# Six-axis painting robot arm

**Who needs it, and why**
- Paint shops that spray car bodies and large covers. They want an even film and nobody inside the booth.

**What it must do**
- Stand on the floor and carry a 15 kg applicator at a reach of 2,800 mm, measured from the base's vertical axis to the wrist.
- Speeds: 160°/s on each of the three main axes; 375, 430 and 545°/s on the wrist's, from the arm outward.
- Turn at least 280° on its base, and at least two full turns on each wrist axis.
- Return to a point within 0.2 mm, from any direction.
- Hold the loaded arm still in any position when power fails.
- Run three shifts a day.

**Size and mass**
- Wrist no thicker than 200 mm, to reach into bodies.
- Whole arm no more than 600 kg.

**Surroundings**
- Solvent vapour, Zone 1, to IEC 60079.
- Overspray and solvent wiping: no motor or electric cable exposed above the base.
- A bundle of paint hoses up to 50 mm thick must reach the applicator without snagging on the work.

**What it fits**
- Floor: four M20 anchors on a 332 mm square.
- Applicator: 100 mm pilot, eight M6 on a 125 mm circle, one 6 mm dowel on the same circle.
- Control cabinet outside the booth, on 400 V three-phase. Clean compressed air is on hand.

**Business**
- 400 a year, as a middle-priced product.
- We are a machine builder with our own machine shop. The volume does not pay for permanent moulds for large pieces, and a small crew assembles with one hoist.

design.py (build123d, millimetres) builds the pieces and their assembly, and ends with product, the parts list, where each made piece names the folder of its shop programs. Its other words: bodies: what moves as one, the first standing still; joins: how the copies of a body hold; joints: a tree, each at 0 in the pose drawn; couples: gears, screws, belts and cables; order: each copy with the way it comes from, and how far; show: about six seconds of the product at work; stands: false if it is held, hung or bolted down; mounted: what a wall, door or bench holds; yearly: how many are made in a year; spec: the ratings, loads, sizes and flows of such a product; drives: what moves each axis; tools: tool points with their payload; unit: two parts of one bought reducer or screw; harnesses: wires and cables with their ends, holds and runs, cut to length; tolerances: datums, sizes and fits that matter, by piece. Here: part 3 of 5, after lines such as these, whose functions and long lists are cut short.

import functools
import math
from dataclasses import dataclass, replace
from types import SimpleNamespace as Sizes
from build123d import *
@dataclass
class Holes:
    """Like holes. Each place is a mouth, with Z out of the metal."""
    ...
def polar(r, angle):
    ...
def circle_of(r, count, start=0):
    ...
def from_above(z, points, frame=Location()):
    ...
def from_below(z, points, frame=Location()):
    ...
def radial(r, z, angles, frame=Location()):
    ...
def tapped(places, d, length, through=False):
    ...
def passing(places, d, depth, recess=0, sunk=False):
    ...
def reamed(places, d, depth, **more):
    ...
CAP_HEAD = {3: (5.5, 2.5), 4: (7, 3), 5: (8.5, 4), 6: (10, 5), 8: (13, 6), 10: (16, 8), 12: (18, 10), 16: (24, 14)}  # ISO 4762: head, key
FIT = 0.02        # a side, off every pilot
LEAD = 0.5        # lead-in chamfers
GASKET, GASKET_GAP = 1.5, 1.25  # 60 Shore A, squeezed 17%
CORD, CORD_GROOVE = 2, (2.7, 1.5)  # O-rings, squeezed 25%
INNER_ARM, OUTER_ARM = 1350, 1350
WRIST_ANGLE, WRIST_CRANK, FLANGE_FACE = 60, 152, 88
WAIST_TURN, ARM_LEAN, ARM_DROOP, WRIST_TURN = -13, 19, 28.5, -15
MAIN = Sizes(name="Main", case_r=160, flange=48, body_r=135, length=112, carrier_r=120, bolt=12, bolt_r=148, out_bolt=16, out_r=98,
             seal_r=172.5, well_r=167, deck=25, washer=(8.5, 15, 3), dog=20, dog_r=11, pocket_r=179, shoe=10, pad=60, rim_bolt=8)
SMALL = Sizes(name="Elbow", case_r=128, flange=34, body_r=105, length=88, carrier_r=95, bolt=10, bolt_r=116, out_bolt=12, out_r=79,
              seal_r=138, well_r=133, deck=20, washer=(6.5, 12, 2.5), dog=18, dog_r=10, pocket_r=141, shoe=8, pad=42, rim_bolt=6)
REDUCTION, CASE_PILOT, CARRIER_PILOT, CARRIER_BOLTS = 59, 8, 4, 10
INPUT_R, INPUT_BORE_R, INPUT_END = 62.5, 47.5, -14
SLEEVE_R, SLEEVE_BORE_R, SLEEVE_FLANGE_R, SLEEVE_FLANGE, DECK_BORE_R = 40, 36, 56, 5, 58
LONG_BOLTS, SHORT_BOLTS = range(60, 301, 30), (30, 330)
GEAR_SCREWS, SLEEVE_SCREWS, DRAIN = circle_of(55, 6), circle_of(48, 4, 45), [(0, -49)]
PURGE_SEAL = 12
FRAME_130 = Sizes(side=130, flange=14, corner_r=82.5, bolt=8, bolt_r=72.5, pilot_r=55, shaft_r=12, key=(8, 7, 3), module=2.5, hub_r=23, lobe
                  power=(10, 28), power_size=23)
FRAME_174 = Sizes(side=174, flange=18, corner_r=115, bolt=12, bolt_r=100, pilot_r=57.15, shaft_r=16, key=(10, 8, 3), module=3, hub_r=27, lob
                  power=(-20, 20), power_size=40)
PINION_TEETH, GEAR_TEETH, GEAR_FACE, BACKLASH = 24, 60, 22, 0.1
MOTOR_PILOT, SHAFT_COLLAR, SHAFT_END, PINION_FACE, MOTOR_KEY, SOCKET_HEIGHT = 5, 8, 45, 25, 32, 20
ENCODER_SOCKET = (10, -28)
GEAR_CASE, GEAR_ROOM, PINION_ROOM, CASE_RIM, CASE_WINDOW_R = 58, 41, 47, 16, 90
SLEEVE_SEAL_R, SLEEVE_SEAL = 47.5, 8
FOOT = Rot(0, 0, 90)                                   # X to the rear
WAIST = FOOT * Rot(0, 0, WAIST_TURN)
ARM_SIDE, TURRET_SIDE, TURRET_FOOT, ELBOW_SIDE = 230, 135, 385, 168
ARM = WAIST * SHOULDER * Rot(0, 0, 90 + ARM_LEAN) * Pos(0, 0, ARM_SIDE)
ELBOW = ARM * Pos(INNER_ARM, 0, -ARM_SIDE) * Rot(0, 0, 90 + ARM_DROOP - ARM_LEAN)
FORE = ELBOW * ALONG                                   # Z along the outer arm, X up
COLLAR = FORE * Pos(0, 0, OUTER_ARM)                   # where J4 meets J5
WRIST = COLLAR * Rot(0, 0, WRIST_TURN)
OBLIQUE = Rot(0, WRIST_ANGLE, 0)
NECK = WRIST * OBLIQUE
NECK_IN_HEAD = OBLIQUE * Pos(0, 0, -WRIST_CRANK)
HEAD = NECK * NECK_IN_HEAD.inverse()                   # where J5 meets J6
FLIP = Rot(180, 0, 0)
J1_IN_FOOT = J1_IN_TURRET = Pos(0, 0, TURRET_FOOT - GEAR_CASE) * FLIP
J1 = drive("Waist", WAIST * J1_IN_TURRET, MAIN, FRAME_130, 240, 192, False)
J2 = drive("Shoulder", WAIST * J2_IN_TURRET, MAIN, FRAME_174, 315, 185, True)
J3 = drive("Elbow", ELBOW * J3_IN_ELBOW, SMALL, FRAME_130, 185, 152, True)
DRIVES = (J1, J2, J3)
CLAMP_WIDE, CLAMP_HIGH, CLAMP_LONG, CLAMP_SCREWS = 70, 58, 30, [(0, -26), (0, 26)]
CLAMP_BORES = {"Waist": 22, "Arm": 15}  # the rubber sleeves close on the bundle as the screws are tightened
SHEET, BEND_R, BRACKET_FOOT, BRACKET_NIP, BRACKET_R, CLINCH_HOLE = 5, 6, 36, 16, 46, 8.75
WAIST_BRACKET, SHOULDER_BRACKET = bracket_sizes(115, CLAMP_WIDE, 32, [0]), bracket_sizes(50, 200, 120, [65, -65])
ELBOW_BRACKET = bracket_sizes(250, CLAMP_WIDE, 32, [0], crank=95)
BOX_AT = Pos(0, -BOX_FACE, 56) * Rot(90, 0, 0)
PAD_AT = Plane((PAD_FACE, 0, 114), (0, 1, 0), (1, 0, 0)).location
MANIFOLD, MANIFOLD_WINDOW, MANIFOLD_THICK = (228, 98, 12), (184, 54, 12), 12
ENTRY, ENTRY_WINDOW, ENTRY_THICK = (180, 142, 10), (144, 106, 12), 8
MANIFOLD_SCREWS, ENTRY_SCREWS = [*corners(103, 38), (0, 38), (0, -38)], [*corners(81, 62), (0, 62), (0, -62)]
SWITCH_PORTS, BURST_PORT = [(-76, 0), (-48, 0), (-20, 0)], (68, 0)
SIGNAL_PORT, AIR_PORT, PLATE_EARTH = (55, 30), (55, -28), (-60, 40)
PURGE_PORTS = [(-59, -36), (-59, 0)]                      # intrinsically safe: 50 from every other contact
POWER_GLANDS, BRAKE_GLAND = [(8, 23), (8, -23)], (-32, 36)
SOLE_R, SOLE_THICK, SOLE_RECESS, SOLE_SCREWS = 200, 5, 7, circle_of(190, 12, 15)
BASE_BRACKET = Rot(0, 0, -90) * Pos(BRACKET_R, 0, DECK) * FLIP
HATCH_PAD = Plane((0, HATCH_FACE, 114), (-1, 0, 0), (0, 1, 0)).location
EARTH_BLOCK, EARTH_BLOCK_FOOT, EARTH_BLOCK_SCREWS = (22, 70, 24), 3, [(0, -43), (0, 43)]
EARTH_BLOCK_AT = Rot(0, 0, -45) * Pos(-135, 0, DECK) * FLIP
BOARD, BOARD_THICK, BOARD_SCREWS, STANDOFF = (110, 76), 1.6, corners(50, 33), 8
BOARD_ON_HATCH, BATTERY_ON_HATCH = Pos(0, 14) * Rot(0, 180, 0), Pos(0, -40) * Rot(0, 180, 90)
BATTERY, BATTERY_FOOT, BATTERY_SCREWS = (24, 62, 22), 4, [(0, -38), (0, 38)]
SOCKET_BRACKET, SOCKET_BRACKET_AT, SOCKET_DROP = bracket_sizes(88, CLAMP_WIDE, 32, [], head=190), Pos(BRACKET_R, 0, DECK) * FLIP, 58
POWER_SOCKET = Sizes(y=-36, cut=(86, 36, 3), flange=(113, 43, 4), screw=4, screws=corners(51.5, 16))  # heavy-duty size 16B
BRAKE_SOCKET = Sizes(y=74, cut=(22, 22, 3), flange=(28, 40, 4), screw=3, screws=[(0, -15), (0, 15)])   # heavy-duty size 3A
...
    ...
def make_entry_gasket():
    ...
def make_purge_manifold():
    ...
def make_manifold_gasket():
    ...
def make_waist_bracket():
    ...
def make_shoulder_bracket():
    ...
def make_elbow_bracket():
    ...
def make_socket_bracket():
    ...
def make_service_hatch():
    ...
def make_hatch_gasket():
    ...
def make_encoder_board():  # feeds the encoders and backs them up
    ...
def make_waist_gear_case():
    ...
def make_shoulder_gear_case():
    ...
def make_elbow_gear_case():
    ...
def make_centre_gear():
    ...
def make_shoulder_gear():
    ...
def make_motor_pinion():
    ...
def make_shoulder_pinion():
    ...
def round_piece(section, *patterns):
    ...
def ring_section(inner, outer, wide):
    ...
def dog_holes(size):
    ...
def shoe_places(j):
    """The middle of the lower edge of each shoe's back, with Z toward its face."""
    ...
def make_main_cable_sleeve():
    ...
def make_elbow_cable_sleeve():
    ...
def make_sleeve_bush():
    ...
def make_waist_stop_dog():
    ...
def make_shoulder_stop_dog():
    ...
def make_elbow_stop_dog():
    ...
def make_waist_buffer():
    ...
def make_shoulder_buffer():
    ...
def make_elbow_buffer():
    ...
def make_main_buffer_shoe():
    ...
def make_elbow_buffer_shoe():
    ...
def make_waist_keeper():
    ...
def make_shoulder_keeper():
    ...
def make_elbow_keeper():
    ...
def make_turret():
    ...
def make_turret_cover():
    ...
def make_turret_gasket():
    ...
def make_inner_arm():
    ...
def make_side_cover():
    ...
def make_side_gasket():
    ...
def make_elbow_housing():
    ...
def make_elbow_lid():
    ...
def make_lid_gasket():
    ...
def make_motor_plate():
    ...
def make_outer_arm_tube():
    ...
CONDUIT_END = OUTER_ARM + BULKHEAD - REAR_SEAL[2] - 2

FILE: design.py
def make_hose_conduit():
    with BuildPart() as conduit:
        with BuildLine(Plane.XZ) as path:
            FilletPolyline((CONDUIT_MOUTH, INLET_AT), (0, INLET_AT), (0, CONDUIT_END), radius=CONDUIT_BEND_R)
        with BuildSketch(Plane(INLET).offset(CONDUIT_MOUTH)):
            Circle(CONDUIT_R)
            Circle(CONDUIT_R - CONDUIT_WALL, mode=Mode.SUBTRACT)
        sweep(path=path.wire())
    return conduit.part


def conduit_flange_blank():
    rear, front = CONDUIT_SCREWS
    middle = (0, 0, CONDUIT_R + 7)
    return flat_piece(belt([(*rear, 8), middle, (*front, 8), middle]), CONDUIT_FLANGE, [belt([(0, 0, HOSE_WAY_R)])])


def make_conduit_flange():
    with BuildPart() as flange:
        add(conduit_flange_blank())
        drilled(CONDUIT_THREADS)
    return flange.part


def make_shaft_steady():
    return flat_piece(belt([(*at, STEADY_R) for at in SHAFTS[::-1]]), STEADY_THICK, [belt([hole]) for hole in ((0, 0, HOSE_WAY_R), *[(*at, STEADY_HOLE_R) for at in SHAFTS])])


def guide_outline():
    with BuildSketch() as outline:
        Circle(TUBE_R + GUIDE_THICK)
        Polygon((0, 0), polar(600, -GUIDE_WRAP), polar(600, GUIDE_WRAP), align=None, mode=Mode.INTERSECT)
        Rectangle(GUIDE_EYE, GUIDE_WEB, align=(Align.MIN, Align.CENTER))
        with Locations((GUIDE_EYE, 0)):
            Circle(GUIDE_EYE_R)
        Circle(TUBE_R, mode=Mode.SUBTRACT)
        fillet([v for v in outline.vertices() if 10 < abs(v.Y) < GUIDE_EYE_R and v.X > TUBE_R], 14)
        fillet(outline.vertices().group_by(Axis.X)[1], 5)
    return outline.sketch


def make_hose_guide():
    with BuildPart() as guide:
        prism(guide_outline(), 0, GUIDE_LONG)
        bore(GUIDE_BORE_R, 0, GUIDE_LONG / 2, Pos(GUIDE_EYE, 0), lead=2)
        bore(GUIDE_BORE_R, GUIDE_LONG, GUIDE_LONG / 2, Pos(GUIDE_EYE, 0), lead=2)
        drilled(GUIDE_HOLES)
    return guide.part


DRIVE_TUBE_START = COUPLING_REAR + COUPLING_LONG - COUPLING_HUB + 0.5
DRIVE_TUBE = COUPLING_FRONT + COUPLING_REAR - 2 * DRIVE_TUBE_START


def make_drive_tube():
    return round_piece(ring_section(DRIVE_TUBE_R - DRIVE_TUBE_WALL, DRIVE_TUBE_R, DRIVE_TUBE))


def make_bearing_spacer():
    return round_piece(ring_section(*PINION_SPACER))


def make_cup_spacer():  # ground to suit the measured seat and bearings, which sets their preload
    return round_piece(ring_section(*CUP_SPACER))


def pinion_shaft(front):
    with BuildPart() as shaft:
        turned(pinion_shaft_section(front))
        turned(ring_section(CIRCLIP[0], CIRCLIP[1], -CIRCLIP[2] - 0.1), Pos(0, 0, CIRCLIP_AT), Mode.SUBTRACT)
        spur_gaps(WRIST_MODULE, WRIST_PINION, front - SPUR_WIDE - 1, front + 1, WRIST_BACKLASH)
    return shaft.part


def make_j4_pinion_shaft():
    return pinion_shaft(SPUR_FACES[0])


def make_j5_pinion_shaft():
    return pinion_shaft(SPUR_FACES[1])


def make_j6_pinion_shaft():
    return pinion_shaft(SPUR_FACES[2])


def make_bearing_retainer():
    low, high = RETAINER_SCREWS
    return flat_piece(belt([(*low, 8), (0, 0, 22), (*high, 8), (0, 0, 22)]), SHEET, [belt([(0, 0, 18)])], RETAINER_SCREWS, 5)


# ---------------------------------------------------------------- wrist

def make_wrist_collar():
    with BuildPart() as collar:
        turned(WRIST_COLLAR)
        disc(*COLLAR_GROOVE, mode=Mode.SUBTRACT)
        drilled(*COLLAR_HOLES.values())
    return collar.part


CLAMP_RING = (94, 116, 5)


def make_clamp_ring():
    with BuildPart() as ring:
        turned(ring_section(*CLAMP_RING), Pos(0, 0, ROOT_END - CLAMP_RING[2]))
        drilled(CLAMP_RING_HOLES)
    return ring.part


def thread_relief(lock):
    disc(LOCK_RELIEF_R, -LOCK_PROUD, LOCK_RELIEF - LOCK_PROUD, lock, Mode.SUBTRACT)


def make_lock_ring():
    wide, deep = LOCK_NOTCH
    with BuildPart() as lock:
        turned(LOCK_RING)
        with Locations((0, 0, LOCK_WIDE)), PolarLocations(LOCK_R, LOCK_NOTCHES):  # for a peg spanner
            Box(3 * wide, wide, 2 * deep, mode=Mode.SUBTRACT)
    return lock.part


def shim(seat_r):
    return round_piece(ring_section(seat_r + SHIM_PLAY, seat_r + SHIM_WIDE, SHIM))


def make_j5_shim():
    return shim(ROLL_BEARING[0])


def make_j6_shim():
    return shim(CORE_BEARING[0])


def make_wrist_hub():
    with BuildPart() as hub:
        turned(WRIST_HUB)
        thread_relief(HUB_LOCK)
        drilled(*HUB_HOLES.values())
    return hub.part


def make_j4_ring_gear():
    with BuildPart() as gear:
        turned(RING_GEAR)
        with BuildSketch(Plane.XY.offset(HUB_BACK)):
            Polygon(*ring_teeth(), align=None)
        extrude(amount=-RING_WIDE, mode=Mode.SUBTRACT)
        drilled(RING_HOLES, RING_PINS)
    return gear.part


def wrist_spur(section, front, *holes):
    with BuildPart() as gear:
        turned(section)
        spur_gaps(WRIST_MODULE, WRIST_GEAR, front - SPUR_WIDE, front, WRIST_BACKLASH)
        drilled(*holes)
    return gear.part


def make_j5_spur_gear():
    return wrist_spur(ROLL_SPUR, SPUR_FACES[1], ROLL_SPUR_HOLES, ROLL_SPUR_PINS)


def make_j6_spur_gear():
    return wrist_spur(CORE_SPUR, SPUR_FACES[2], CORE_SPUR_HOLES, CORE_SPUR_PINS)


def bevel_gear(section, gear, *holes):
    with BuildPart() as piece:
        turned(section)
        bevel_gaps(gear)
        drilled(*holes)
    return piece.part


def make_j5_bevel_tube():
    return bevel_gear(ROLL_TUBE, ROLL_BEVEL, ROLL_TUBE_HOLES, ROLL_TUBE_PINS)


def make_j6_bevel_tube():
    return bevel_gear(CORE_TUBE, CORE_BEVEL, CORE_TUBE_HOLES, CORE_TUBE_PINS)


def make_j5_bevel_ring():
    return bevel_gear(NECK_BEVEL, ROLL_BEVEL, NECK_BEVEL_HOLES, NECK_BEVEL_PINS)


def make_rear_idler():
    with BuildPart() as idler:
        add(bevel_gear(IDLER_REAR_HALF, CORE_BEVEL))
        for slot in IDLER_SLOTS:
            prism(belt([(x, 0, IDLER_SLOT / 2) for x in (0, NECK_SHOULDER - IDLER_JOINT)]), 0, IDLER_SLOT, slot, mode=Mode.SUBTRACT)
    return idler.part


def make_front_idler():
    return bevel_gear(IDLER_FRONT_HALF, CORE_BEVEL, IDLER_PINS)


def make_output_bevel():
    return bevel_gear(OUTPUT_BEVEL, CORE_BEVEL, OUTPUT_BEVEL_HOLES, OUTPUT_BEVEL_PINS)


def first_bend(insets):
    """Lofts the bend of the first housing, from the collar to the neck."""
    sections = []
    for (inner, outer), inset in zip(WRIST_ROWS, insets):
        a, b = Vector(inner[0], 0, inner[1]), Vector(outer[0], 0, outer[1])
        sections.append(Plane((a + b) / 2, a - b, (a - b).cross(Vector(0, 1, 0))) * belt([(0, 0, (a - b).length / 2)], inset))
    sections.append(OBLIQUE * Pos(0, 0, NECK_START) * belt([(0, 0, NECK_R)], insets[-1]))
    loft([s.face() for s in sections])


def first_housing_skin(stock=0):
    with BuildPart() as skin:
        first_bend([0] * 5)
        disc(NECK_R, NECK_START, NECK_END + 2 * stock, OBLIQUE)
        seat = [(ROOT_SEAL[0] + stock, ROOT_SEAT_END - 2 * stock)] if stock else [(ROOT_BEARING[0], ROOT_SEAT_END, LEAD), (ROOT_BEARING[0], ROOT_SHOULDER), (ROOT_SEAL[0], ROOT_SHOULDER, LEAD)]
        turned([(0, ROOT_SEAT_END - 2 * stock), *seat, (ROOT_SEAL[0] + stock, COLLAR_FACE - 1 - stock / 3), (WRIST_ROWS[0][0][0], COLLAR_FACE), (0, COLLAR_FACE)])
    return skin.part


def saddle(frame=Location()):
    """Leaves the boss in a housing's room that is bored to seat the liner's bend."""
    prism(belt(panel(*SADDLE)), -SADDLE_STOCK, 30, frame * SADDLE_AT, mode=Mode.SUBTRACT)


def saddle_seat():
    disc(BEND_BODY_R, -BEND_FACE, BEND_FACE, mode=Mode.SUBTRACT)


def first_housing_room(beyond=1):
    with BuildPart() as room:
        first_bend([12, 9, 9, 9, 10])
        disc(NECK_R - 10, ROOT_END - beyond, COLLAR_FACE)
        disc(NECK_R - 10, NECK_START, NECK_END + beyond, OBLIQUE)
        saddle()
    return room.part


GEAR_CLEAR = 38  # the bores end clear of the large bevel gears


def make_first_housing():
    with BuildPart() as housing:
        add(first_housing_skin())
        add(first_housing_room(), mode=Mode.SUBTRACT)
        bore(ROOT_BORE_R, ROOT_SEAT_END, -GEAR_CLEAR)
        bore(NECK_BORE_R, NECK_END, GEAR_CLEAR, OBLIQUE)
        saddle_seat()
        drilled(*FIRST_HOUSING_HOLES.values())
    return housing.part


def make_neck_sleeve():
    with BuildPart() as sleeve:
        turned(NECK_SLEEVE)
        thread_relief(NECK_LOCK)
        drilled(NECK_SLEEVE_HOLES)
    return sleeve.part


def tangent(bend_r):
    return bend_r * math.tan(math.radians(WRIST_ANGLE / 2))


def pipe_bend(r, bend_r, frame=Location(), mode=Mode.ADD):
    """A round bend that comes in along the frame's Z and leaves toward its X."""
    start = frame * Pos(0, 0, -tangent(bend_r))
    revolve((start * Rot(0, 0, 180) * belt([(0, 0, r)])).face(), Axis(start * Pos(bend_r, 0) * Rot(-90, 0, 0)), WRIST_ANGLE, mode=mode)


def second_housing_skin(stock=0):
    bend_end, seam, shoulder = WRIST_CRANK - tangent(HEAD_BEND_R), Rot(0, 0, 180), NECK_SHOULDER + SHIM
    neck, nose = (NECK_BEARING_AT - 2 * stock, HEAD_FACE + 2 * stock) if stock else (NECK_SEAT_END, NOSE_SEAT_END)
    seat = [(ROLL_BEARING[0] + stock / 2, neck), (NECK_SEAL[0] + stock, NECK_SHOULDER)] if stock else [(ROLL_BEARING[0], neck, LEAD), (ROLL_BEARING[0], shoulder), (NECK_SEAL[0], shoulder, LEAD)]
    with BuildPart() as skin:
        pipe_bend(HEAD_R, HEAD_BEND_R, SECOND_BEND)
        turned([(0, tangent(HEAD_BEND_R)), (HEAD_R, tangent(HEAD_BEND_R)), (HEAD_R - 1 - stock / 2.75, nose), (0, nose)], seam)
        turned([(0, neck), *seat, (NECK_SEAL[0] + stock, HEAD_START - 1.6 * stock), (HEAD_R, HEAD_START - 0.8 * stock), (HEAD_R, bend_end), (0, bend_end)], NECK_IN_HEAD * seam)
    return skin.part


HEAD_ROOM = (HEAD_START + 10, NOSE_SHOULDER - 8)  # where the hollow ends along J5 and along J6


def second_housing_room(stock=0, beyond=1):
    with BuildPart() as room:
        pipe_bend(HEAD_R - HEAD_WALL, HEAD_BEND_R, SECOND_BEND)
        split(bisect_by=Plane(NECK_IN_HEAD).offset(HEAD_ROOM[0]))
        split(bisect_by=Plane.XY.offset(HEAD_ROOM[1]), keep=Keep.BOTTOM)
        disc(PASS_R - stock, NECK_BEARING_AT - beyond, WRIST_CRANK - 18, NECK_IN_HEAD)
        disc(NOSE_BEARING[1] - 7 - stock, 18, HEAD_FACE + beyond)
        saddle(SECOND_BEND)
    return room.part


def make_second_housing():
    with BuildPart() as housing:
        add(second_housing_skin())
        add(second_housing_room(), mode=Mode.SUBTRACT)
        bore(CORE_BEARING[1], NECK_SEAT_END, NECK_SHOULDER, NECK_IN_HEAD)
        bore(NOSE_BEARING[1], NOSE_SEAT_END, NOSE_SHOULDER)
        saddle_seat()
        drilled(*SECOND_HOUSING_HOLES.values())
    return housing.part


def make_nose_ring():
    return round_piece(NOSE_RING, NOSE_HOLES)


def make_tool_flange():
    return round_piece(TOOL_FLANGE, FLANGE_HOLES, FLANGE_PINS, FLANGE_ZERO, TOOL_SCREWS, TOOL_DOWEL)


def make_liner_bend():
    # Both bores flare into one round chamber, so the hoses slide over a radius at the inner corner.
    with BuildPart() as bend:
        disc(BEND_BAR_R, -2 * BEND_LEG, 2 * BEND_LEG)
        for leg in BEND_LEGS:
            turned(BEND_OUTSIDE, leg * Rot(0, 0, 90), Mode.INTERSECT)
        Sphere(BEND_CHAMBER_R, rotation=(0, 0, 180), mode=Mode.SUBTRACT)
        for leg in BEND_LEGS:
            with BuildSketch(Plane(leg * Rot(0, 0, 90) * Rot(90, 0, 0))) as mouth:
                with BuildLine():
                    Polyline(FLARE_END, (0, 0), (0, BEND_LEG), (LINER_R + LEAD, BEND_LEG), (LINER_R, BEND_LEG - LEAD), FLARE_START)
                    TangentArc(FLARE_START, FLARE_END, tangent=(0, -1))
                make_face()
            revolve(mouth.sketch, Axis(leg), mode=Mode.SUBTRACT)
            turned(ring_section(BEND_GROOVE_R, BORE_R, CORD_GROOVE[0]), leg * Pos(0, 0, BEND_GROOVE_AT), Mode.SUBTRACT)
        drilled(BEND_THREADS)
    return bend.part


def make_rear_liner():
    return round_piece(REAR_LINER)


def make_middle_liner():
    return round_piece(MIDDLE_LINER)


def make_front_liner():
    return round_piece(FRONT_LINER)


# ---------------------------------------------------------------- bought parts

def hex_socket(key, top, deep):
    with BuildSketch(Plane.XY.offset(top)) as socket:
        RegularPolygon(key / 2, 6, major_radius=False)
    extrude(socket.sketch, -deep, mode=Mode.SUBTRACT)


@functools.cache
def make_screw(standard, d, long):
    head, key = CAP_HEAD[d]
    top = {"ISO4762": [(d / 2, 0), (head / 2, 0), (head / 2, d, d / 10), (0, d)], "ISO10642": [(d / 2, -0.62 * d), (1.12 * d, 0), (0, 0)], "ISO4026": [(d / 2, 0), (0, 0)]}[standard]
    with BuildPart() as part:
        turned([(0, -long), (d / 2, -long, 0.5), *top])
        hex_socket(key if standard == "ISO4762" else round(0.55 * d), top[-1][1], 0.45 * d)
    return part.part


@functools.cache
def make_key(key, long):
    with BuildPart() as part:
        with BuildSketch():
            SlotOverall(long, key[0])
        extrude(amount=key[1])
    return part.part

@functools.cache
def make_dowel(d, long):
    return round_piece([(0, 0), (d / 2, 0, d / 10), (d / 2, long, d / 10), (0, long)])


@functools.cache
def make_ring(inner, outer, wide):
    return round_piece(ring_section(inner, outer, wide))


def make_circlip(inner, outer, wide):
    with BuildPart() as clip:
        turned(ring_section(inner, outer, wide))
        with Locations((outer, 0)):
            Box(outer, outer / 3, 4 * wide, mode=Mode.SUBTRACT)
    return clip.part


@functools.cache
def make_inner_ring(inner, outer, wide):
    middle = (inner + outer) / 2 - 0.03
    return round_piece([(inner, 0, LEAD), (middle, 0), (middle, wide), (inner, wide, LEAD)])


@functools.cache
def make_outer_ring(inner, outer, wide):
    middle = (inner + outer) / 2
    return round_piece([(middle, 0), (outer, 0, LEAD), (outer, wide, LEAD), (middle, wide)])


def make_taper_cup():
    small, large, wide = PINION_CUP
    return round_piece([(small, 0), (PINION_BEARING_R, 0, LEAD), (PINION_BEARING_R, wide, LEAD), (large, wide)])


def make_taper_cone():
    """With its rollers."""
    small, large, wide = PINION_CUP
    rib, end = PINION_SPACER[1], 2
    return round_piece([(JOURNAL_R, 0, LEAD), (rib, 0), (rib, end), (small + (large - small) * end / wide - FIT, end), (large - FIT, wide),
                        (small - 1, PINION_BEARING), (JOURNAL_R, PINION_BEARING, LEAD)])


def make_twin_lip_seal(inner, outer, wide):
    """The main lip opens toward the grease at Z = 0; the booth meets a closed face and a guard lip."""
    return round_piece([(outer - 2, 0), (outer, 0, LEAD), (outer, wide), (inner + 1, wide), (inner, wide - 0.5), (inner, wide - 1.2), (inner + 1.2, wide - 2),
                        (inner + 1.2, 3.5), (inner, 2.5), (inner, 1), (inner + 2, 1), (inner + 3, wide - 2), (outer - 2, wide - 2)])


@functools.cache
def make_lip_seal(inner, outer, wide):
    return round_piece([(inner + 1, 0), (outer, 0, LEAD), (outer, wide, LEAD), (outer - 2, wide), (outer - 2, 2), (inner + 3, 2), (inner + 2, wide - 1), (inner, wide - 1), (inner, wide - 3)])


@functools.cache
def make_o_ring(r):
    with BuildPart() as ring:
        Torus(r + CORD / 2, CORD / 2)
    return ring.part


def carrier_threads(size):
    return [tapped(from_above(size.length, circle_of(size.out_r, CARRIER_BOLTS, 18)), size.out_bolt, size.deck + 4), tapped(from_above(size.length, SLEEVE_SCREWS), 4, 9),
            tapped(from_above(size.length, DRAIN), 8, 14, through=True)]


INPUT_THREADS = tapped(from_below(INPUT_END, GEAR_SCREWS), 6, 13)


@functools.cache
def make_reducer_case(name):
    s = MAIN if name == MAIN.name else SMALL
    section = [(s.carrier_r + 0.05, -CASE_PILOT), (s.body_r - FIT, -CASE_PILOT, 1), (s.body_r - FIT, 0), (s.case_r, 0), (s.case_r, s.flange, 2), (s.body_r, s.flange),
               (s.body_r, s.length - 12, 2), (s.carrier_r + 0.05, s.length - 12), *main_bearings(s, 0.05)[::-1]]
    return round_piece(section, passing(from_above(s.flange, [polar(s.bolt_r, a) for a in (*LONG_BOLTS, *SHORT_BOLTS)]), s.bolt, s.flange),
                       reamed(from_above(s.flange, stop_dowels(s)), 10, 17))


def main_bearings(s, play):
    """The pair of angular-contact bearings holds the carrier in the case both ways."""
    return [(s.carrier_r + play, 4 - play), (s.carrier_r + 4 + play, 4 - play), (s.carrier_r + 4 + play, s.length - 24 + play), (s.carrier_r + play, s.length - 24 + play)]


def eccentrics(s, play=0):
    return [(INPUT_R, 14 - play), (INPUT_R + 4, 14 - play), (INPUT_R + 4, s.flange + 12 + play), (INPUT_R, s.flange + 12 + play)]


def make_reducer_carrier(s):
    section = [(INPUT_R + 0.05, -6), (s.carrier_r - FIT, -6), *main_bearings(s, -FIT), (s.carrier_r - FIT, s.length, 1),
               (SLEEVE_R + CORD_GROOVE[0], s.length), (SLEEVE_R + CORD_GROOVE[0], s.length - CORD_GROOVE[1]), (SLEEVE_R, s.length - CORD_GROOVE[1]),
               (SLEEVE_R, s.length - 14), (INPUT_R + 0.05, s.length - 14), *[(r + 0.05, z) for r, z in eccentrics(s, 0.05)[::-1]]]
    return round_piece(section, *carrier_threads(s), reamed(from_above(s.length, carrier_dowels(s)), 10, 18))


def make_reducer_input(s):
    return round_piece([(INPUT_BORE_R, INPUT_END, LEAD), (INPUT_R, INPUT_END), *eccentrics(s), (INPUT_R, s.length - 18), (INPUT_BORE_R, s.length - 18)], INPUT_THREADS)


def make_motor(j):
    m = j.motor
    with BuildPart() as motor:
        with BuildSketch():
            Rectangle(m.side, m.side)
            Circle(m.corner_r, mode=Mode.INTERSECT)
        extrude(amount=-m.flange)
        with BuildSketch():  # stator
            RegularPolygon(m.side / 2 - 1, 8, major_radius=False, rotation=22.5)
        extrude(amount=70 - j.length)
        turned([(0, -j.length), (52, -j.length, 3), (52, 30 - j.length), (m.side / 2 - 4, 30 - j.length, 2), (m.side / 2 - 4, -m.flange), (0, -m.flange)])  # brake and encoder
        turned([(0, 0), (m.pilot_r - FIT, 0), (m.pilot_r - FIT, MOTOR_PILOT, LEAD), (0, MOTOR_PILOT)])
        for at, r in ((m.power, m.power_size / 2), (ENCODER_SOCKET, 6)):  # M23 or M40, and M12
            disc(r, -j.length - SOCKET_HEIGHT, -j.length, Pos(*at))
        disc(m.shaft_r + 4.05, 40 - j.length, MOTOR_PILOT, mode=Mode.SUBTRACT)
        disc(m.side / 4 + 0.5, 69.9 - j.length, -m.flange - 4.9, mode=Mode.SUBTRACT)
        drilled(motor_holes(m))
    return motor.part


def motor_holes(m):
    return passing(from_below(-m.flange, circle_of(m.bolt_r, 4, 45)), m.bolt, m.flange)


def motor_key_at(m):
    return key_at(m.shaft_r, m.key, SHAFT_COLLAR + 1 + MOTOR_KEY / 2)


def make_rotor(j):
    m = j.motor
    with BuildPart() as rotor:
        turned([(0, 40.5 - j.length), (m.shaft_r + 4, 40.5 - j.length), (m.shaft_r + 4, SHAFT_COLLAR), (m.shaft_r, SHAFT_COLLAR), (m.shaft_r, SHAFT_END, LEAD), (0, SHAFT_END)])
        disc(m.side / 4, 70 - j.length, -m.flange - 5)
        add(motor_key_at(m) * make_key(m.key, MOTOR_KEY), mode=Mode.SUBTRACT)
    return rotor.part


SERVO_HOLES = passing(from_below(-SERVO_FLANGE, SERVO_SCREWS), 5, SERVO_FLANGE)
GEARHEAD_THREADS = [tapped(from_above(0, GEARHEAD_SCREWS), 6, 13), tapped(from_below(-GEARHEAD_LONG, SERVO_SCREWS), 5, 11)]
SERVO_KEY_AT = key_at(9.5, WRIST_KEY, 22)


def make_wrist_motor():
    with BuildPart() as motor:
        prism(belt(panel(SERVO_SIDE, SERVO_SIDE, 8)), -SERVO_FLANGE, 0)
        with BuildSketch():
            RegularPolygon(SERVO_SIDE / 2 - 0.5, 8, major_radius=False, rotation=22.5)
        extrude(amount=-SERVO_LONG)
        disc(35 - FIT, 0, 3)
        with Locations(*[(x, y, -SERVO_LONG - SERVO_SOCKET / 2) for x, y in SERVO_PLUGS]):
            Box(13, 18, SERVO_SOCKET)
        disc(9.55, -110, 3, mode=Mode.SUBTRACT)
        disc(18.5, -75.1, -19.9, mode=Mode.SUBTRACT)
        drilled(SERVO_HOLES)
    return motor.part


def make_wrist_rotor():
    with BuildPart() as rotor:
        turned([(0, -109.5), (9.5, -109.5), (9.5, -75), (18, -75), (18, -20), (9.5, -20), (9.5, 35, LEAD), (0, 35)])
        add(SERVO_KEY_AT * make_key(WRIST_KEY, WRIST_KEY_LONG), mode=Mode.SUBTRACT)
    return rotor.part


def make_gearhead():
    with BuildPart() as case:
        turned([(0, -GEARHEAD_LONG), (SERVO_SIDE / 2 - 0.2, -GEARHEAD_LONG), (SERVO_SIDE / 2 - 0.2, 0), (GEARHEAD_PILOT_R - FIT, 0), (GEARHEAD_PILOT_R - FIT, 3, LEAD), (0, 3)])
        prism(belt(panel(SERVO_SIDE, SERVO_SIDE, 8)), -GEARHEAD_LONG, 30 - GEARHEAD_LONG)
        bore(35, -GEARHEAD_LONG, 4 - GEARHEAD_LONG)
        disc(15.05, -GEARHEAD_LONG, 3, mode=Mode.SUBTRACT)
        disc(24.5, 39.95 - GEARHEAD_LONG, -19.95, mode=Mode.SUBTRACT)
        drilled(*GEARHEAD_THREADS)
    return case.part


def make_gearhead_input():
    with BuildPart() as hub:
        turned([(9.5, 8), (15, 8), (15, 40), (24, 40), (24, 50), (0, 50), (0, 36), (9.5, 36)])
        keyway(9.5, WRIST_KEY, 8, 36)
    return hub.part


def make_gearhead_output():
    collar = 11
    with BuildPart() as shaft:
        turned([(0, 50.1 - GEARHEAD_LONG), (24, 50.1 - GEARHEAD_LONG), (24, -20), (15, -20), (15, collar), (JOURNAL_R, collar), (JOURNAL_R, GEARHEAD_SHAFT, LEAD), (0, GEARHEAD_SHAFT)])
    return shaft.part


COUPLING_THREADS = tapped([at * Pos(0, 0, -8) for at in COUPLING_SCREWS], 8, 24, through=True)


def make_coupling():
    hub, long = COUPLING_HUB, COUPLING_LONG
    with BuildPart() as coupling:
        turned([(JOURNAL_R, 0, 1), (COUPLING_R, 0, 1), (COUPLING_R, hub), (COUPLING_R - 4, hub), (COUPLING_R - 4, long - hub), (COUPLING_R, long - hub), (COUPLING_R, long, 1),
                (DRIVE_TUBE_R, long, 1), (DRIVE_TUBE_R, long - hub), (JOURNAL_R - 2, long - hub), (JOURNAL_R - 2, hub), (JOURNAL_R, hub)])
        with Locations(*[(COUPLING_R / 2, 0, z) for z in (hub / 2, long - hub / 2)]):
            Box(COUPLING_R + 2, 1.5, hub, mode=Mode.SUBTRACT)
        for at in COUPLING_SCREWS:
            turned([(0, -8), (4.5, -8), (4.5, 0), (7, 0), (7, COUPLING_R), (0, COUPLING_R)], at, Mode.SUBTRACT)
        drilled(COUPLING_THREADS)
    return coupling.part


@functools.cache
def make_clamp_half(d):
    with BuildPart() as half:
        prism(belt(panel(CLAMP_LONG, CLAMP_WIDE, 4)), 0, CLAMP_HIGH / 2)
        disc(d / 2, -CLAMP_LONG, CLAMP_LONG, Rot(0, 90, 0), Mode.SUBTRACT)
        drilled(CLAMP_HOLES)
    return half.part


CLAMP_HOLES = passing(from_above(CLAMP_HIGH / 2, CLAMP_SCREWS), 6, CLAMP_HIGH / 2, recess=12)
SOCKET_FLANGE, SOCKET_BACK, SOCKET_FRONT = 4, 17, 22
LARGE_CONTACTS, SMALL_CONTACTS, EARTH_CONTACT = 14, -10, -39  # along the power socket
ROUND_SOCKET_BACK = ENTRY_THICK + 4


def make_round_socket(thread, r, long):
    return round_piece([(0, -ROUND_SOCKET_BACK), (thread / 2, -ROUND_SOCKET_BACK, 1), (thread / 2, 0), (thread / 2 + 3, 0), (thread / 2 + 3, 4, 1), (r, 4), (r, long, LEAD),
                        (r - 1.5, long), (r - 1.5, long - 8), (0, long - 8)])


def make_socket(s):
    """An insert in an open panel frame."""
    with BuildPart() as socket:
        add(flat_piece(belt(panel(*s.flange)), SOCKET_FLANGE, screws=s.screws, screw=s.screw))
        prism(belt(panel(*s.cut), 0.5), -SOCKET_BACK, SOCKET_FRONT)
        prism(belt(panel(*s.cut), 2), 8, SOCKET_FRONT, mode=Mode.SUBTRACT)
    return socket.part


def make_gland(thread, key, cable):
    with BuildPart() as gland:
        turned([(cable / 2, -ROUND_SOCKET_BACK), (thread / 2, -ROUND_SOCKET_BACK, 1), (thread / 2, 26, 3), (cable / 2, 26), (cable / 2, 29, 1), (0, 29), (0, 10), (cable / 2, 10)])
        for z, high in ((0, 5), (11, 10)):
            with BuildSketch(Plane.XY.offset(z)):
                RegularPolygon(key / 2, 6, major_radius=False)
                Circle(cable / 2, mode=Mode.SUBTRACT)
            extrude(amount=high)
    return gland.part


REGULATOR_LONG, AIR_BORE_R, DIFFUSER_STUD = 62, 4, 9
SWITCH_LONG, VALVE_LONG, FLOW_SWITCH_LONG, VENT_BORE_R = 48, 42, 45, 12.5
SWITCH_SOCKET, FLOW_SOCKET = Pos(0, 0, -SWITCH_LONG - 8) * FLIP, Pos(-36, 0, -22) * Rot(0, -90, 0)


def make_regulator():
    floor = DIFFUSER_STUD + 3 - REGULATOR_LONG
    return round_piece([(8, -REGULATOR_LONG), (15, -REGULATOR_LONG, 1), (15, 0), (8, 0), (8, 22, 1), (AIR_BORE_R, 22), (AIR_BORE_R, floor), (8, floor)])


def make_diffuser():
    return round_piece([(AIR_BORE_R, -DIFFUSER_STUD), (8, -DIFFUSER_STUD, LEAD), (8, 0), (11, 0), (11, 36, 2), (AIR_BORE_R, 36)])


def make_nut(d, key, high):
    with BuildPart() as nut:
        with BuildSketch():
            RegularPolygon(key / 2, 6, major_radius=False)
            Circle(d / 2, mode=Mode.SUBTRACT)
        extrude(amount=high)
    return nut.part


def make_clinch_nut():
    return round_piece([(3, -0.9), (CLINCH_HOLE / 2, -0.9), (CLINCH_HOLE / 2, 0), (5.5, 0), (5.5, 4), (3, 4)])


def make_purge_switch():
    """The plus port in its side is open to the pedestal; the booth's pressure comes through a sintered filter in its stud."""
    with BuildPart() as switch:
        turned([(0, -SWITCH_LONG), (12, -SWITCH_LONG, 2), (12, 0), (5, 0), (5, MANIFOLD_THICK, LEAD), (3, MANIFOLD_THICK), (3, MANIFOLD_THICK - 2), (0, MANIFOLD_THICK - 2)])
        disc(4, -8, 0, SWITCH_SOCKET)
        drilled(Holes(radial(12, -30, (-90,)), 4, 8))
    return switch.part


def vent_section(long):
    """A body on a stud M32 x 1.5, whose bore ends under a sintered spark arrestor or a foil."""
    return [(20, -long, 2), (20, 0), (16, 0), (16, MANIFOLD_THICK + 2, 1), (0, MANIFOLD_THICK + 2), (0, MANIFOLD_THICK), (VENT_BORE_R, MANIFOLD_THICK)]


def make_relief_valve():
    return round_piece([*vent_section(VALVE_LONG), (VENT_BORE_R, 13 - VALVE_LONG), (16, 13 - VALVE_LONG), (16, -VALVE_LONG)])


def make_bursting_disc():
    return round_piece([*vent_section(12), (VENT_BORE_R, -12)])


def make_flow_switch():
    """It is screwed into the relief valve's inlet, so all the air that it counts has left the robot."""
    with BuildPart() as switch:
        turned([(VENT_BORE_R, -FLOW_SWITCH_LONG), (20, -FLOW_SWITCH_LONG, 2), (20, 0), (16, 0), (16, 11, 1), (VENT_BORE_R, 11)])
        disc(10, -20, -8, FLOW_SOCKET)
        disc(4, -8, 0, FLOW_SOCKET)
    return switch.part


def make_earth_block():
    with BuildPart() as block:
        add(flat_piece(belt(panel(EARTH_BLOCK[0], 102, 4)), EARTH_BLOCK_FOOT, screws=EARTH_BLOCK_SCREWS))
        prism(belt(panel(*EARTH_BLOCK[:2], 2)), 0, EARTH_BLOCK[2])
    return block.part


def make_inlet_plug():
    ribs = [corner for z in (-15, -8) for corner in ((INLET_R - 0.5, z - 3), (INLET_R + 0.5, z), (INLET_R - 0.5, z + 0.5))]
    return round_piece([(0, 0), (INLET_R - 4, 0), (INLET_R - 4, -18), *ribs, (INLET_R + 0.2, -5), (INLET_R + 0.2, 0), (44, 0), (44, 14, 4), (0, 14)])


def make_battery():
    with BuildPart() as holder:
        add(flat_piece(belt(panel(BATTERY[0], 88, 5)), BATTERY_FOOT, screws=BATTERY_SCREWS, screw=3))
        prism(belt(panel(*BATTERY[:2], 4)), 0, BATTERY[2])
    return holder.part


# ---------------------------------------------------------------- places

SCREWS = {
    "Main case bolt": ("ISO4762", 12, 130), "Main gear case bolt": ("ISO4762", 12, 80), "Main carrier bolt": ("ISO4762", 16, 50),
    "Elbow case bolt": ("ISO4762", 10, 110), "Elbow gear case bolt": ("ISO4762", 10, 65), "Elbow carrier bolt": ("ISO4762", 12, 40),
    "Motor bolt": ("ISO4762", 8, 30), "Shoulder motor bolt": ("ISO4762", 12, 35), "Gear screw": ("ISO4762", 6, 25), "Sleeve screw": ("ISO4762", 4, 12),
    "Pinion set screw": ("ISO4026", 6, 8), "Hatch screw": ("ISO10642", 6, 16), "Wrist grease plug": ("ISO4026", 6, 6),
    "Bracket screw": ("ISO4762", 6, 12), "Clamp screw": ("ISO4762", 6, 55), "Sole screw": ("ISO10642", 6, 16),
    "Entry screw": ("ISO4762", 6, 20), "Manifold screw": ("ISO4762", 6, 16), "Socket screw": ("ISO4762", 4, 10), "Earth screw": ("ISO4762", 6, 10),
    "Board screw": ("ISO4762", 3, 14), "Battery screw": ("ISO4762", 3, 8), "Turret cover screw": ("ISO4762", 6, 20), "Side cover screw": ("ISO4762", 6, 25),
    "Lid screw": ("ISO4762", 6, 16), "Tube bolt": ("ISO4762", 8, 45), "Gearhead screw": ("ISO4762", 6, 25), "Wrist motor screw": ("ISO4762", 5, 16),
    "Coupling screw": ("ISO4762", 8, 25), "Retainer screw": ("ISO4762", 5, 16), "Guide screw": ("ISO10642", 6, 20), "Collar screw": ("ISO10642", 8, 16),
    "Clamp ring screw": ("ISO10642", 5, 12), "Hub screw": ("ISO4762", 4, 16), "Ring gear screw": ("ISO4762", 4, 20), "J5 gear screw": ("ISO4762", 5, 35),
    "J6 gear screw": ("ISO4762", 4, 35), "Bevel ring screw": ("ISO4762", 5, 20), "Neck screw": ("ISO10642", 5, 12), "Nose screw": ("ISO4762", 4, 16),
    "Flange screw": ("ISO4762", 4, 35), "Grease plug": ("ISO4026", 10, 10), "Drain plug": ("ISO4026", 8, 8), "Access plug": ("ISO4026", 10, 8),
    "Eye plug": ("ISO4026", EYE, 16), "Conduit screw": ("ISO10642", 5, 30), "Earth block screw": ("ISO4762", 6, 12), "Bonding screw": ("ISO4762", 4, 5),
    "Saddle screw": ("ISO4762", 4, 20), "Keeper screw": ("ISO4762", 6, 16), "Buffer set screw": ("ISO4026", 6, 16), "Rim bolt": ("ISO4762", MAIN.rim_bolt, 65),
    "Brake socket screw": ("ISO4762", 3, 10), "Elbow rim bolt": ("ISO4762", SMALL.rim_bolt, 60),
}
PAINTED_SCREWS = ("Turret cover screw", "Side cover screw", "Manifold screw", "Guide screw", "Lid screw", "Neck screw", "Grease plug", "Wrist grease plug", "Hatch screw",
                  "Access plug", "Eye plug", "Saddle screw")


def screws(name, places):
    return [place * make_screw(*SCREWS[name]) for place in places]


def at_each(places, piece):
    return [place * piece for place in places]


def seats(holes, *frames):
    return [place for frame in frames for place in holes.seats(frame)]


def heads(z, points, *frames):
    return [place for frame in frames for place in from_above(z, points, frame)]


def rotor_at(j):
    return j.motor_at * Rot(0, 0, 180 / PINION_TEETH)


def carrier_face(j):
    return OUTPUTS[j.name] * Pos(0, 0, j.size.length)


def dog_at(j):
    return j.at * Pos(0, 0, j.size.flange)


def buffer_at(j):
    return OUTPUTS[j.name] * toward_stop(j) * Pos(0, 0, lug_start(j.size))


def keeper_at(j):
    return carrier_face(j) * toward_stop(j) * Pos(0, 0, j.size.deck)


def sunk(places):
    """Plugs lie under the surface."""
    return [place * Pos(0, 0, -1) for place in places]


OUTPUTS = {"Waist": FOOT * J1_IN_FOOT, "Shoulder": ARM * J2_IN_ARM, "Elbow": ARM * J3_IN_ARM}
SQUEEZED = Pos(0, 0, (GASKET_GAP - GASKET) / 2)
OVER_GASKET, IN_GROOVE = Pos(0, 0, GASKET_GAP), Pos(0, 0, -CORD_GROOVE[1] / 2)
ENTRY_AT, MANIFOLD_AT = FOOT * PAD_AT * OVER_GASKET, FOOT * BOX_AT * OVER_GASKET
SOLE_AT = FOOT * Pos(0, 0, SOLE_RECESS - GASKET_GAP - SOLE_THICK)
LID_AT = ELBOW * Pos(0, 0, -ELBOW_SIDE) * FLIP
HATCH_AT = FOOT * HATCH_PAD * OVER_GASKET
BOARD_AT, BATTERY_AT = HATCH_AT * BOARD_ON_HATCH * Pos(0, 0, STANDOFF), HATCH_AT * BATTERY_ON_HATCH
EARTHS = PEDESTAL_HOLES["earth"].seats(FOOT) + ARM_EARTH_HOLE.seats(ARM)
SIGNAL_AT, *PURGE_SOCKETS = from_above(ENTRY_THICK, [SIGNAL_PORT, *PURGE_PORTS], ENTRY_AT)
POWER_AT, BRAKE_AT = (FOOT * SOCKET_BRACKET_AT * socket_on_leg(s) for s in PANEL_SOCKETS)
PLATE_STUD, = ENTRY_HOLES["earth"].seats(ENTRY_AT)
SWITCHES, VALVE_AT = heads(0, SWITCH_PORTS, MANIFOLD_AT), LID_AT * OVER_GASKET * Pos(*VALVE_PORT)
FLOW_SWITCH = VALVE_AT * Pos(0, 0, -VALVE_LONG)
RIM_SEATS = [(j, seat) for j in (J1, J2) for seat in rim_holes(j).seats(j.at)]
EYES = TURRET_EYE_HOLES.seats(WAIST) + ARM_EYE_HOLES.seats(ARM)
MAIN_WASHERS, ELBOW_WASHERS = PEDESTAL_HOLES["bolts"].seats(FOOT) + ARM_SHOULDER_HOLES["bolts"].seats(ARM), ARM_ELBOW_HOLES["bolts"].seats(ARM)
BRACKETS, BRACKET_SIZES = [FOOT * BASE_BRACKET, WAIST * TURRET_BRACKET, FORE * PLATE_BRACKET], (WAIST_BRACKET, SHOULDER_BRACKET, ELBOW_BRACKET)
BRACKET_CLAMPS = [at * clamp for at, b in zip(BRACKETS, BRACKET_SIZES) for clamp in b.clamps]
CLAMPS = [at * Pos(0, 0, CLAMP_HIGH / 2) for at in BRACKET_CLAMPS + [ARM * at for at in ARM_CLAMPS]]  # where the halves meet
DIFFUSER = ENTRY_AT * Pos(*AIR_PORT, -REGULATOR_LONG) * FLIP
GEARHEADS = from_above(ELBOW_FRONT, SHAFTS, FORE)
SERVOS = [at * Pos(0, 0, -GEARHEAD_LONG) * Rot(0, 0, turn) for at, turn in zip(GEARHEADS, (180, 0, 0))]
SPINDLES = [FORE * at * Rot(0, 0, turn) for at, turn in zip(AT_SHAFTS, ((WRIST_TURN - 180) * RING_TEETH / WRIST_PINION, 180 / WRIST_PINION, 180 / WRIST_PINION))]
PINIONS = [at * Pos(0, 0, OUTER_ARM) for at in SPINDLES]
PINION_BEARINGS = [at * back for at in PINIONS for back in (Pos(0, 0, BULKHEAD) * FLIP, Pos(0, 0, CIRCLIP_AT))]
SPACERS = [at * Pos(0, 0, CIRCLIP_AT + PINION_BEARING) for at in PINIONS]
RETAINERS = [COLLAR * at * Pos(0, 0, BULKHEAD) for at in AT_SHAFTS]
COUPLINGS = [FORE * at * end for end in (Pos(0, 0, COUPLING_REAR) * Rot(0, 0, -90), Pos(0, 0, COUPLING_FRONT) * Rot(0, 0, 90 + ACCESS_ANGLE) * FLIP) for at in AT_SHAFTS]
IDLER = NECK * Rot(0, 0, 180 / CORE_BEVEL.teeth)
NESTED = [WRIST * Pos(0, 0, NEST), NECK * Pos(0, 0, NECK_BEARING_AT)]
CORE_BEARINGS = [WRIST * Pos(0, 0, CORE_NEST), NESTED[1]]
IDLER_PIN_SEATS = IDLER_PINS.seats(IDLER * IDLER_FRONT)
DOWELLED = [("Wrist hub", RING_SEAT, RING_DOWELS, WRIST), ("J5 bevel tube", NEST, ROLL_DOWELS, WRIST), ("Second housing", NECK_SEAT_END, ROLL_DOWELS, NECK),
            ("J6 bevel tube", -CORE_TUBE_END, CORE_DOWELS, WRIST), ("Wrist hub", ROOT_END, ROOT_DOWELS, WRIST), ("Output bevel", OUTPUT_END, CORE_DOWELS, HEAD)]  # by what they are pressed in
BENDS = [WRIST * BEND_IN_HOUSING, HEAD * SECOND_BEND * BEND_IN_HOUSING]
BEND_GROOVES = [at * leg * Pos(0, 0, BEND_GROOVE_AT + CORD_GROOVE[0] / 2) for at in BENDS for leg in BEND_LEGS]
SADDLE_SEATS = FIRST_HOUSING_HOLES["saddle"].seats(WRIST) + SECOND_HOUSING_HOLES["saddle"].seats(HEAD)
WRIST_PLUGS = COLLAR_HOLES["grease"].seats(COLLAR) + FIRST_HOUSING_HOLES["grease"].seats(WRIST) + SECOND_HOUSING_HOLES["grease"].seats(HEAD)
GUIDE = FORE * Pos(0, 0, GUIDE_AT)

if __name__ == "__main__":
    assembly = Compound(children=[
        FOOT * make_pedestal(),  # Pedestal-1
        SOLE_AT * make_sole_plate(),  # Sole plate-1
        SOLE_AT * Pos(0, 0, SOLE_THICK) * SQUEEZED * make_sole_gasket(),  # Sole gasket-1
        *screws("Sole screw", SOLE_HOLES.seats(SOLE_AT)),  # Sole screw
        ENTRY_AT * make_entry_plate(),  # Entry plate-1
        FOOT * PAD_AT * SQUEEZED * make_entry_gasket(),  # Entry gasket-1
        *screws("Entry screw", heads(ENTRY_THICK, ENTRY_SCREWS, ENTRY_AT)),  # Entry screw
        *at_each(heads(ENTRY_THICK, POWER_GLANDS, ENTRY_AT), make_gland(32, 36, 22)),  # Power gland
        ENTRY_AT * Pos(*BRAKE_GLAND, ENTRY_THICK) * make_gland(20, 24, 11),  # Brake gland-1
        SIGNAL_AT * make_round_socket(20, 11.5, 22),  # Signal socket-1
        *at_each(PURGE_SOCKETS, make_round_socket(16, 6, 15)),  # Purge socket
        FOOT * SOCKET_BRACKET_AT * make_socket_bracket(),  # Socket bracket-1
        POWER_AT * make_socket(POWER_SOCKET),  # Power socket-1
        BRAKE_AT * make_socket(BRAKE_SOCKET),  # Brake socket-1
        *screws("Socket screw", heads(SOCKET_FLANGE, POWER_SOCKET.screws, POWER_AT)),  # Socket screw
        *screws("Brake socket screw", heads(SOCKET_FLANGE, BRAKE_SOCKET.screws, BRAKE_AT)),  # Brake socket screw
        *screws("Earth screw", heads(1, [(0, 0)], *EARTHS)),  # Earth screw
        *screws("Bonding screw", heads(0.8, [(0, 0)], PLATE_STUD)),  # Bonding screw
        FOOT * EARTH_BLOCK_AT * make_earth_block(),  # Earth block-1
        *screws("Earth block screw", heads(EARTH_BLOCK_FOOT, EARTH_BLOCK_SCREWS, FOOT * EARTH_BLOCK_AT)),  # Earth block screw
        ENTRY_AT * Pos(*AIR_PORT) * make_regulator(),  # Purge regulator-1
        ENTRY_AT * Pos(*AIR_PORT, ENTRY_THICK) * make_nut(16, 22, 6),  # Regulator nut-1
        DIFFUSER * make_diffuser(),  # Purge diffuser-1
        MANIFOLD_AT * make_purge_manifold(),  # Purge manifold-1
        FOOT * BOX_AT * SQUEEZED * make_manifold_gasket(),  # Manifold gasket-1

        *screws("Manifold screw", MANIFOLD_HOLES["screws"].seats(MANIFOLD_AT)),  # Manifold screw
        *at_each(SWITCHES, make_purge_switch()),  # Purge switch
        MANIFOLD_AT * Pos(*BURST_PORT) * make_bursting_disc(),  # Bursting disc-1
        HATCH_AT * make_service_hatch(),  # Service hatch-1
        FOOT * HATCH_PAD * SQUEEZED * make_hatch_gasket(),  # Hatch gasket-1
        *screws("Hatch screw", HATCH_HOLES["screws"].seats(HATCH_AT)),  # Hatch screw
        BOARD_AT * make_encoder_board(),  # Encoder board-1
        *at_each(heads(-STANDOFF, BOARD_SCREWS, BOARD_AT), make_ring(1.7, 3, STANDOFF)),  # Board spacer
        *screws("Board screw", heads(BOARD_THICK, BOARD_SCREWS, BOARD_AT)),  # Board screw
        BATTERY_AT * make_battery(),  # Encoder battery-1
        *screws("Battery screw", heads(BATTERY_FOOT, BATTERY_SCREWS, BATTERY_AT)),  # Battery screw

        *at_each([J1.at, J2.at], make_reducer_case(MAIN.name)),  # Main reducer case
        *at_each([OUTPUTS["Waist"], OUTPUTS["Shoulder"]], make_reducer_carrier(MAIN)),  # Main reducer carrier
        *at_each([J1.at, J2.at], make_reducer_input(MAIN)),  # Main reducer input
        J3.at * make_reducer_case(SMALL.name),  # Elbow reducer case-1
        OUTPUTS["Elbow"] * make_reducer_carrier(SMALL),  # Elbow reducer carrier-1
        J3.at * make_reducer_input(SMALL),  # Elbow reducer input-1
        J1.at * make_waist_gear_case(),  # Waist gear case-1
        J2.at * make_shoulder_gear_case(),  # Shoulder gear case-1
        J3.at * make_elbow_gear_case(),  # Elbow gear case-1
        *at_each([p for j in DRIVES for p in heads(-GEAR_CASE - 15, j.dowels, j.at)], make_dowel(10, 30)),  # Gear case dowel
        *at_each([p for j in DRIVES for p in heads(-15, carrier_dowels(j.size), carrier_face(j))], make_dowel(10, 30)),  # Carrier dowel
        *at_each([p for j in DRIVES for p in heads(-14, stop_dowels(j.size), dog_at(j))], make_dowel(10, 24)),  # Stop dowel
        *screws("Grease plug", sunk(p for j in DRIVES for p in gear_case_holes(j)["grease"].seats(j.at))),  # Grease plug
        *screws("Drain plug", sunk(heads(0, DRAIN, *map(carrier_face, DRIVES)))),  # Drain plug
        *at_each([j.at * Pos(0, 0, -GEAR_ROOM - SLEEVE_SEAL) for j in DRIVES], make_lip_seal(SLEEVE_R - 0.2, SLEEVE_SEAL_R, SLEEVE_SEAL)),  # Grease seal
        *at_each([j.at * Pos(0, 0, 2) for j in (J1, J2)], make_lip_seal(MAIN.case_r - 0.2, MAIN.seal_r, PURGE_SEAL)),  # Main purge seal
        J3.at * Pos(0, 0, 2) * make_lip_seal(SMALL.case_r - 0.2, SMALL.seal_r, PURGE_SEAL),  # Elbow purge seal-1
        *at_each([J1.at, J3.at], make_centre_gear()),  # Centre gear
        J2.at * make_shoulder_gear(),  # Shoulder gear-1
        *screws("Gear screw", seats(GEAR_HOLES, *[j.at for j in DRIVES])),  # Gear screw
        *at_each([carrier_face(J1), carrier_face(J2)], make_main_cable_sleeve()),  # Main cable sleeve
        carrier_face(J3) * make_elbow_cable_sleeve(),  # Elbow cable sleeve-1
        *screws("Sleeve screw", seats(SLEEVE_HOLES, *map(carrier_face, DRIVES))),  # Sleeve screw
        *at_each([carrier_face(j) * IN_GROOVE for j in DRIVES], make_o_ring(SLEEVE_R)),  # Sleeve O-ring
        *at_each([carrier_face(j) * end for j in DRIVES for end in sleeve_mouths(j.size)], make_sleeve_bush()),  # Sleeve bush
        J1.motor_at * make_motor(J1),  # Waist motor-1
        J2.motor_at * make_motor(J2),  # Shoulder motor-1
        J3.motor_at * make_motor(J3),  # Elbow motor-1
        rotor_at(J1) * make_rotor(J1),  # Waist rotor-1
        rotor_at(J2) * make_rotor(J2),  # Shoulder rotor-1
        rotor_at(J3) * make_rotor(J3),  # Elbow rotor-1
        *at_each([rotor_at(J1), rotor_at(J3)], make_motor_pinion()),  # Motor pinion
        rotor_at(J2) * make_shoulder_pinion(),  # Shoulder pinion-1
        *at_each([rotor_at(j) * motor_key_at(FRAME_130) for j in (J1, J3)], make_key(FRAME_130.key, MOTOR_KEY)),  # Motor key
        rotor_at(J2) * motor_key_at(FRAME_174) * make_key(FRAME_174.key, MOTOR_KEY),  # Shoulder key-1
        *screws("Pinion set screw", [rotor_at(j) * pinion_screw(j.motor).places[0] for j in DRIVES]),  # Pinion set screw
        *screws("Motor bolt", seats(motor_holes(FRAME_130), J1.motor_at, J3.motor_at)),  # Motor bolt
        *screws("Shoulder motor bolt", seats(motor_holes(FRAME_174), J2.motor_at)),  # Shoulder motor bolt
        *screws("Main case bolt", heads(MAIN.flange, J1.bolts, J1.at, J2.at)),  # Main case bolt
        *screws("Rim bolt", [seat for _, seat in RIM_SEATS]),  # Rim bolt
        *screws("Elbow rim bolt", rim_holes(J3).seats(J3.at)),  # Elbow rim bolt
        *screws("Main gear case bolt", seats(dog_holes(MAIN)["bolts"], dog_at(J1), dog_at(J2))),  # Main gear case bolt
        *at_each(MAIN_WASHERS, make_ring(*MAIN.washer)),  # Main washer
        *screws("Main carrier bolt", heads(MAIN.washer[2], [(0, 0)], *MAIN_WASHERS)),  # Main carrier bolt
        *screws("Elbow case bolt", heads(SMALL.flange, J3.bolts, J3.at)),  # Elbow case bolt
        *screws("Elbow gear case bolt", seats(dog_holes(SMALL)["bolts"], dog_at(J3))),  # Elbow gear case bolt
        *at_each(ELBOW_WASHERS, make_ring(*SMALL.washer)),  # Elbow washer
        *screws("Elbow carrier bolt", heads(SMALL.washer[2], [(0, 0)], *ELBOW_WASHERS)),  # Elbow carrier bolt
        dog_at(J1) * make_waist_stop_dog(),  # Waist stop dog-1
        dog_at(J2) * make_shoulder_stop_dog(),  # Shoulder stop dog-1
        dog_at(J3) * make_elbow_stop_dog(),  # Elbow stop dog-1
        buffer_at(J1) * make_waist_buffer(),  # Waist buffer-1
        buffer_at(J2) * make_shoulder_buffer(),  # Shoulder buffer-1
        buffer_at(J3) * make_elbow_buffer(),  # Elbow buffer-1
        *at_each([buffer_at(j) * at for j in (J1, J2) for at in shoe_places(j)], make_main_buffer_shoe()),  # Main buffer shoe
        *at_each([buffer_at(J3) * at for at in shoe_places(J3)], make_elbow_buffer_shoe()),  # Elbow buffer shoe
        keeper_at(J1) * make_waist_keeper(),  # Waist keeper-1
        keeper_at(J2) * make_shoulder_keeper(),  # Shoulder keeper-1
        keeper_at(J3) * make_elbow_keeper(),  # Elbow keeper-1
        *screws("Keeper screw", [p for j in DRIVES for p in heads(SHEET, keeper_screws(j.size), keeper_at(j))]),  # Keeper screw
        *screws("Buffer set screw", [buffer_at(j) * Pos(keeper_hole(j.size).places[0].position.X, 0, j.size.pad + SCREWS["Buffer set screw"][2]) for j in DRIVES]),  # Buffer set screw
        *at_each([j.at * IN_GROOVE for j in (J1, J2)], make_o_ring(MAIN.body_r)),  # Main O-ring
        J3.at * IN_GROOVE * make_o_ring(SMALL.body_r),  # Elbow O-ring-1
        *at_each([j.motor_at * FLIP * IN_GROOVE for j in (J1, J3)], make_o_ring(FRAME_130.pilot_r)),  # Motor O-ring
        J2.motor_at * FLIP * IN_GROOVE * make_o_ring(FRAME_174.pilot_r),  # Shoulder O-ring-1

        BRACKETS[0] * make_waist_bracket(),  # Waist bracket-1
        BRACKETS[1] * make_shoulder_bracket(),  # Shoulder bracket-1
        BRACKETS[2] * make_elbow_bracket(),  # Elbow bracket-1
        *screws("Bracket screw", [p for at, b in (*zip(BRACKETS, BRACKET_SIZES), (FOOT * SOCKET_BRACKET_AT, SOCKET_BRACKET)) for p in heads(SHEET, b.screws, at)]),  # Bracket screw
        *at_each([half for at in CLAMPS[:2] for half in (at * FLIP, at)], make_clamp_half(CLAMP_BORES["Waist"])),  # Waist harness clamp
        *at_each([half for at in CLAMPS[2:] for half in (at * FLIP, at)], make_clamp_half(CLAMP_BORES["Arm"])),  # Arm harness clamp
        *screws("Clamp screw", seats(CLAMP_HOLES, *CLAMPS)),  # Clamp screw
        *at_each([place for at in BRACKET_CLAMPS for place in from_below(-SHEET, CLAMP_SCREWS, at)], make_clinch_nut()),  # Clamp nut

        WAIST * make_turret(),  # Turret-1
        WAIST * make_turret_cover(),  # Turret cover-1
        WAIST * TURRET_COVER_AT * Pos(0, 0, -GASKET_GAP) * SQUEEZED * make_turret_gasket(),  # Turret gasket-1
        *screws("Turret cover screw", TURRET_COVER_HOLES.seats(WAIST)),  # Turret cover screw
        ARM * make_inner_arm(),  # Inner arm-1
        ARM * SIDE_COVER_AT * make_side_cover(),  # Side cover-1
        ARM * Pos(0, 0, ARM_DEEP) * SQUEEZED * make_side_gasket(),  # Side gasket-1
        *screws("Side cover screw", SIDE_COVER_HOLES.seats(ARM * SIDE_COVER_AT)),  # Side cover screw
        *screws("Eye plug", sunk(EYES)),  # Eye plug
        ELBOW * make_elbow_housing(),  # Elbow housing-1
        LID_AT * OVER_GASKET * make_elbow_lid(),  # Elbow lid-1
        LID_AT * SQUEEZED * make_lid_gasket(),  # Lid gasket-1
        *screws("Lid screw", heads(LID_THICK, LID_SCREWS, LID_AT * OVER_GASKET)),  # Lid screw
        VALVE_AT * make_relief_valve(),  # Relief valve-1
        VALVE_AT * Pos(0, 0, LID_THICK) * make_nut(32, 36, 5),  # Valve nut-1
        FLOW_SWITCH * make_flow_switch(),  # Flow switch-1

        FORE * make_motor_plate(),  # Motor plate-1
        FORE * make_outer_arm_tube(),  # Outer arm tube-1
        *at_each(heads(ELBOW_FRONT - 10.5, TUBE_DOWELS, FORE), make_dowel(8, 35)),  # Tube dowel
        *screws("Tube bolt", heads(TUBE_ROOT + TUBE_FLANGE, TUBE_BOLTS, FORE)),  # Tube bolt
        GUIDE * make_hose_guide(),  # Hose guide-1
        *screws("Guide screw", GUIDE_HOLES.seats(GUIDE)),  # Guide screw
        FORE * INLET * Pos(0, 0, INLET_TOP) * make_inlet_plug(),  # Hose inlet plug-1
        FORE * make_hose_conduit(),  # Hose conduit-1
        FORE * INLET * Pos(0, 0, CONDUIT_MOUTH - CONDUIT_FLANGE) * make_conduit_flange(),  # Conduit flange-1
        FORE * Pos(0, 0, STEADY_AT) * make_shaft_steady(),  # Shaft steady-1
        *screws("Conduit screw", TUBE_HOLES["conduit"].seats(FORE)),  # Conduit screw
        *screws("Access plug", sunk(TUBE_HOLES["access"].seats(FORE))),  # Access plug
        GEARHEADS[0] * make_gearhead(),  # J4 gearhead-1
        GEARHEADS[1] * make_gearhead(),  # J5 gearhead-1
        GEARHEADS[2] * make_gearhead(),  # J6 gearhead-1
        SERVOS[0] * make_gearhead_input(),  # J4 gearhead input-1
        SERVOS[1] * make_gearhead_input(),  # J5 gearhead input-1
        SERVOS[2] * make_gearhead_input(),  # J6 gearhead input-1
        SPINDLES[0] * Pos(0, 0, ELBOW_FRONT) * make_gearhead_output(),  # J4 gearhead output-1
        SPINDLES[1] * Pos(0, 0, ELBOW_FRONT) * make_gearhead_output(),  # J5 gearhead output-1
        SPINDLES[2] * Pos(0, 0, ELBOW_FRONT) * make_gearhead_output(),  # J6 gearhead output-1
        *screws("Gearhead screw", PLATE_HOLES["gearheads"].seats(FORE)),  # Gearhead screw
        *at_each(SERVOS, make_wrist_motor()),  # Wrist motor
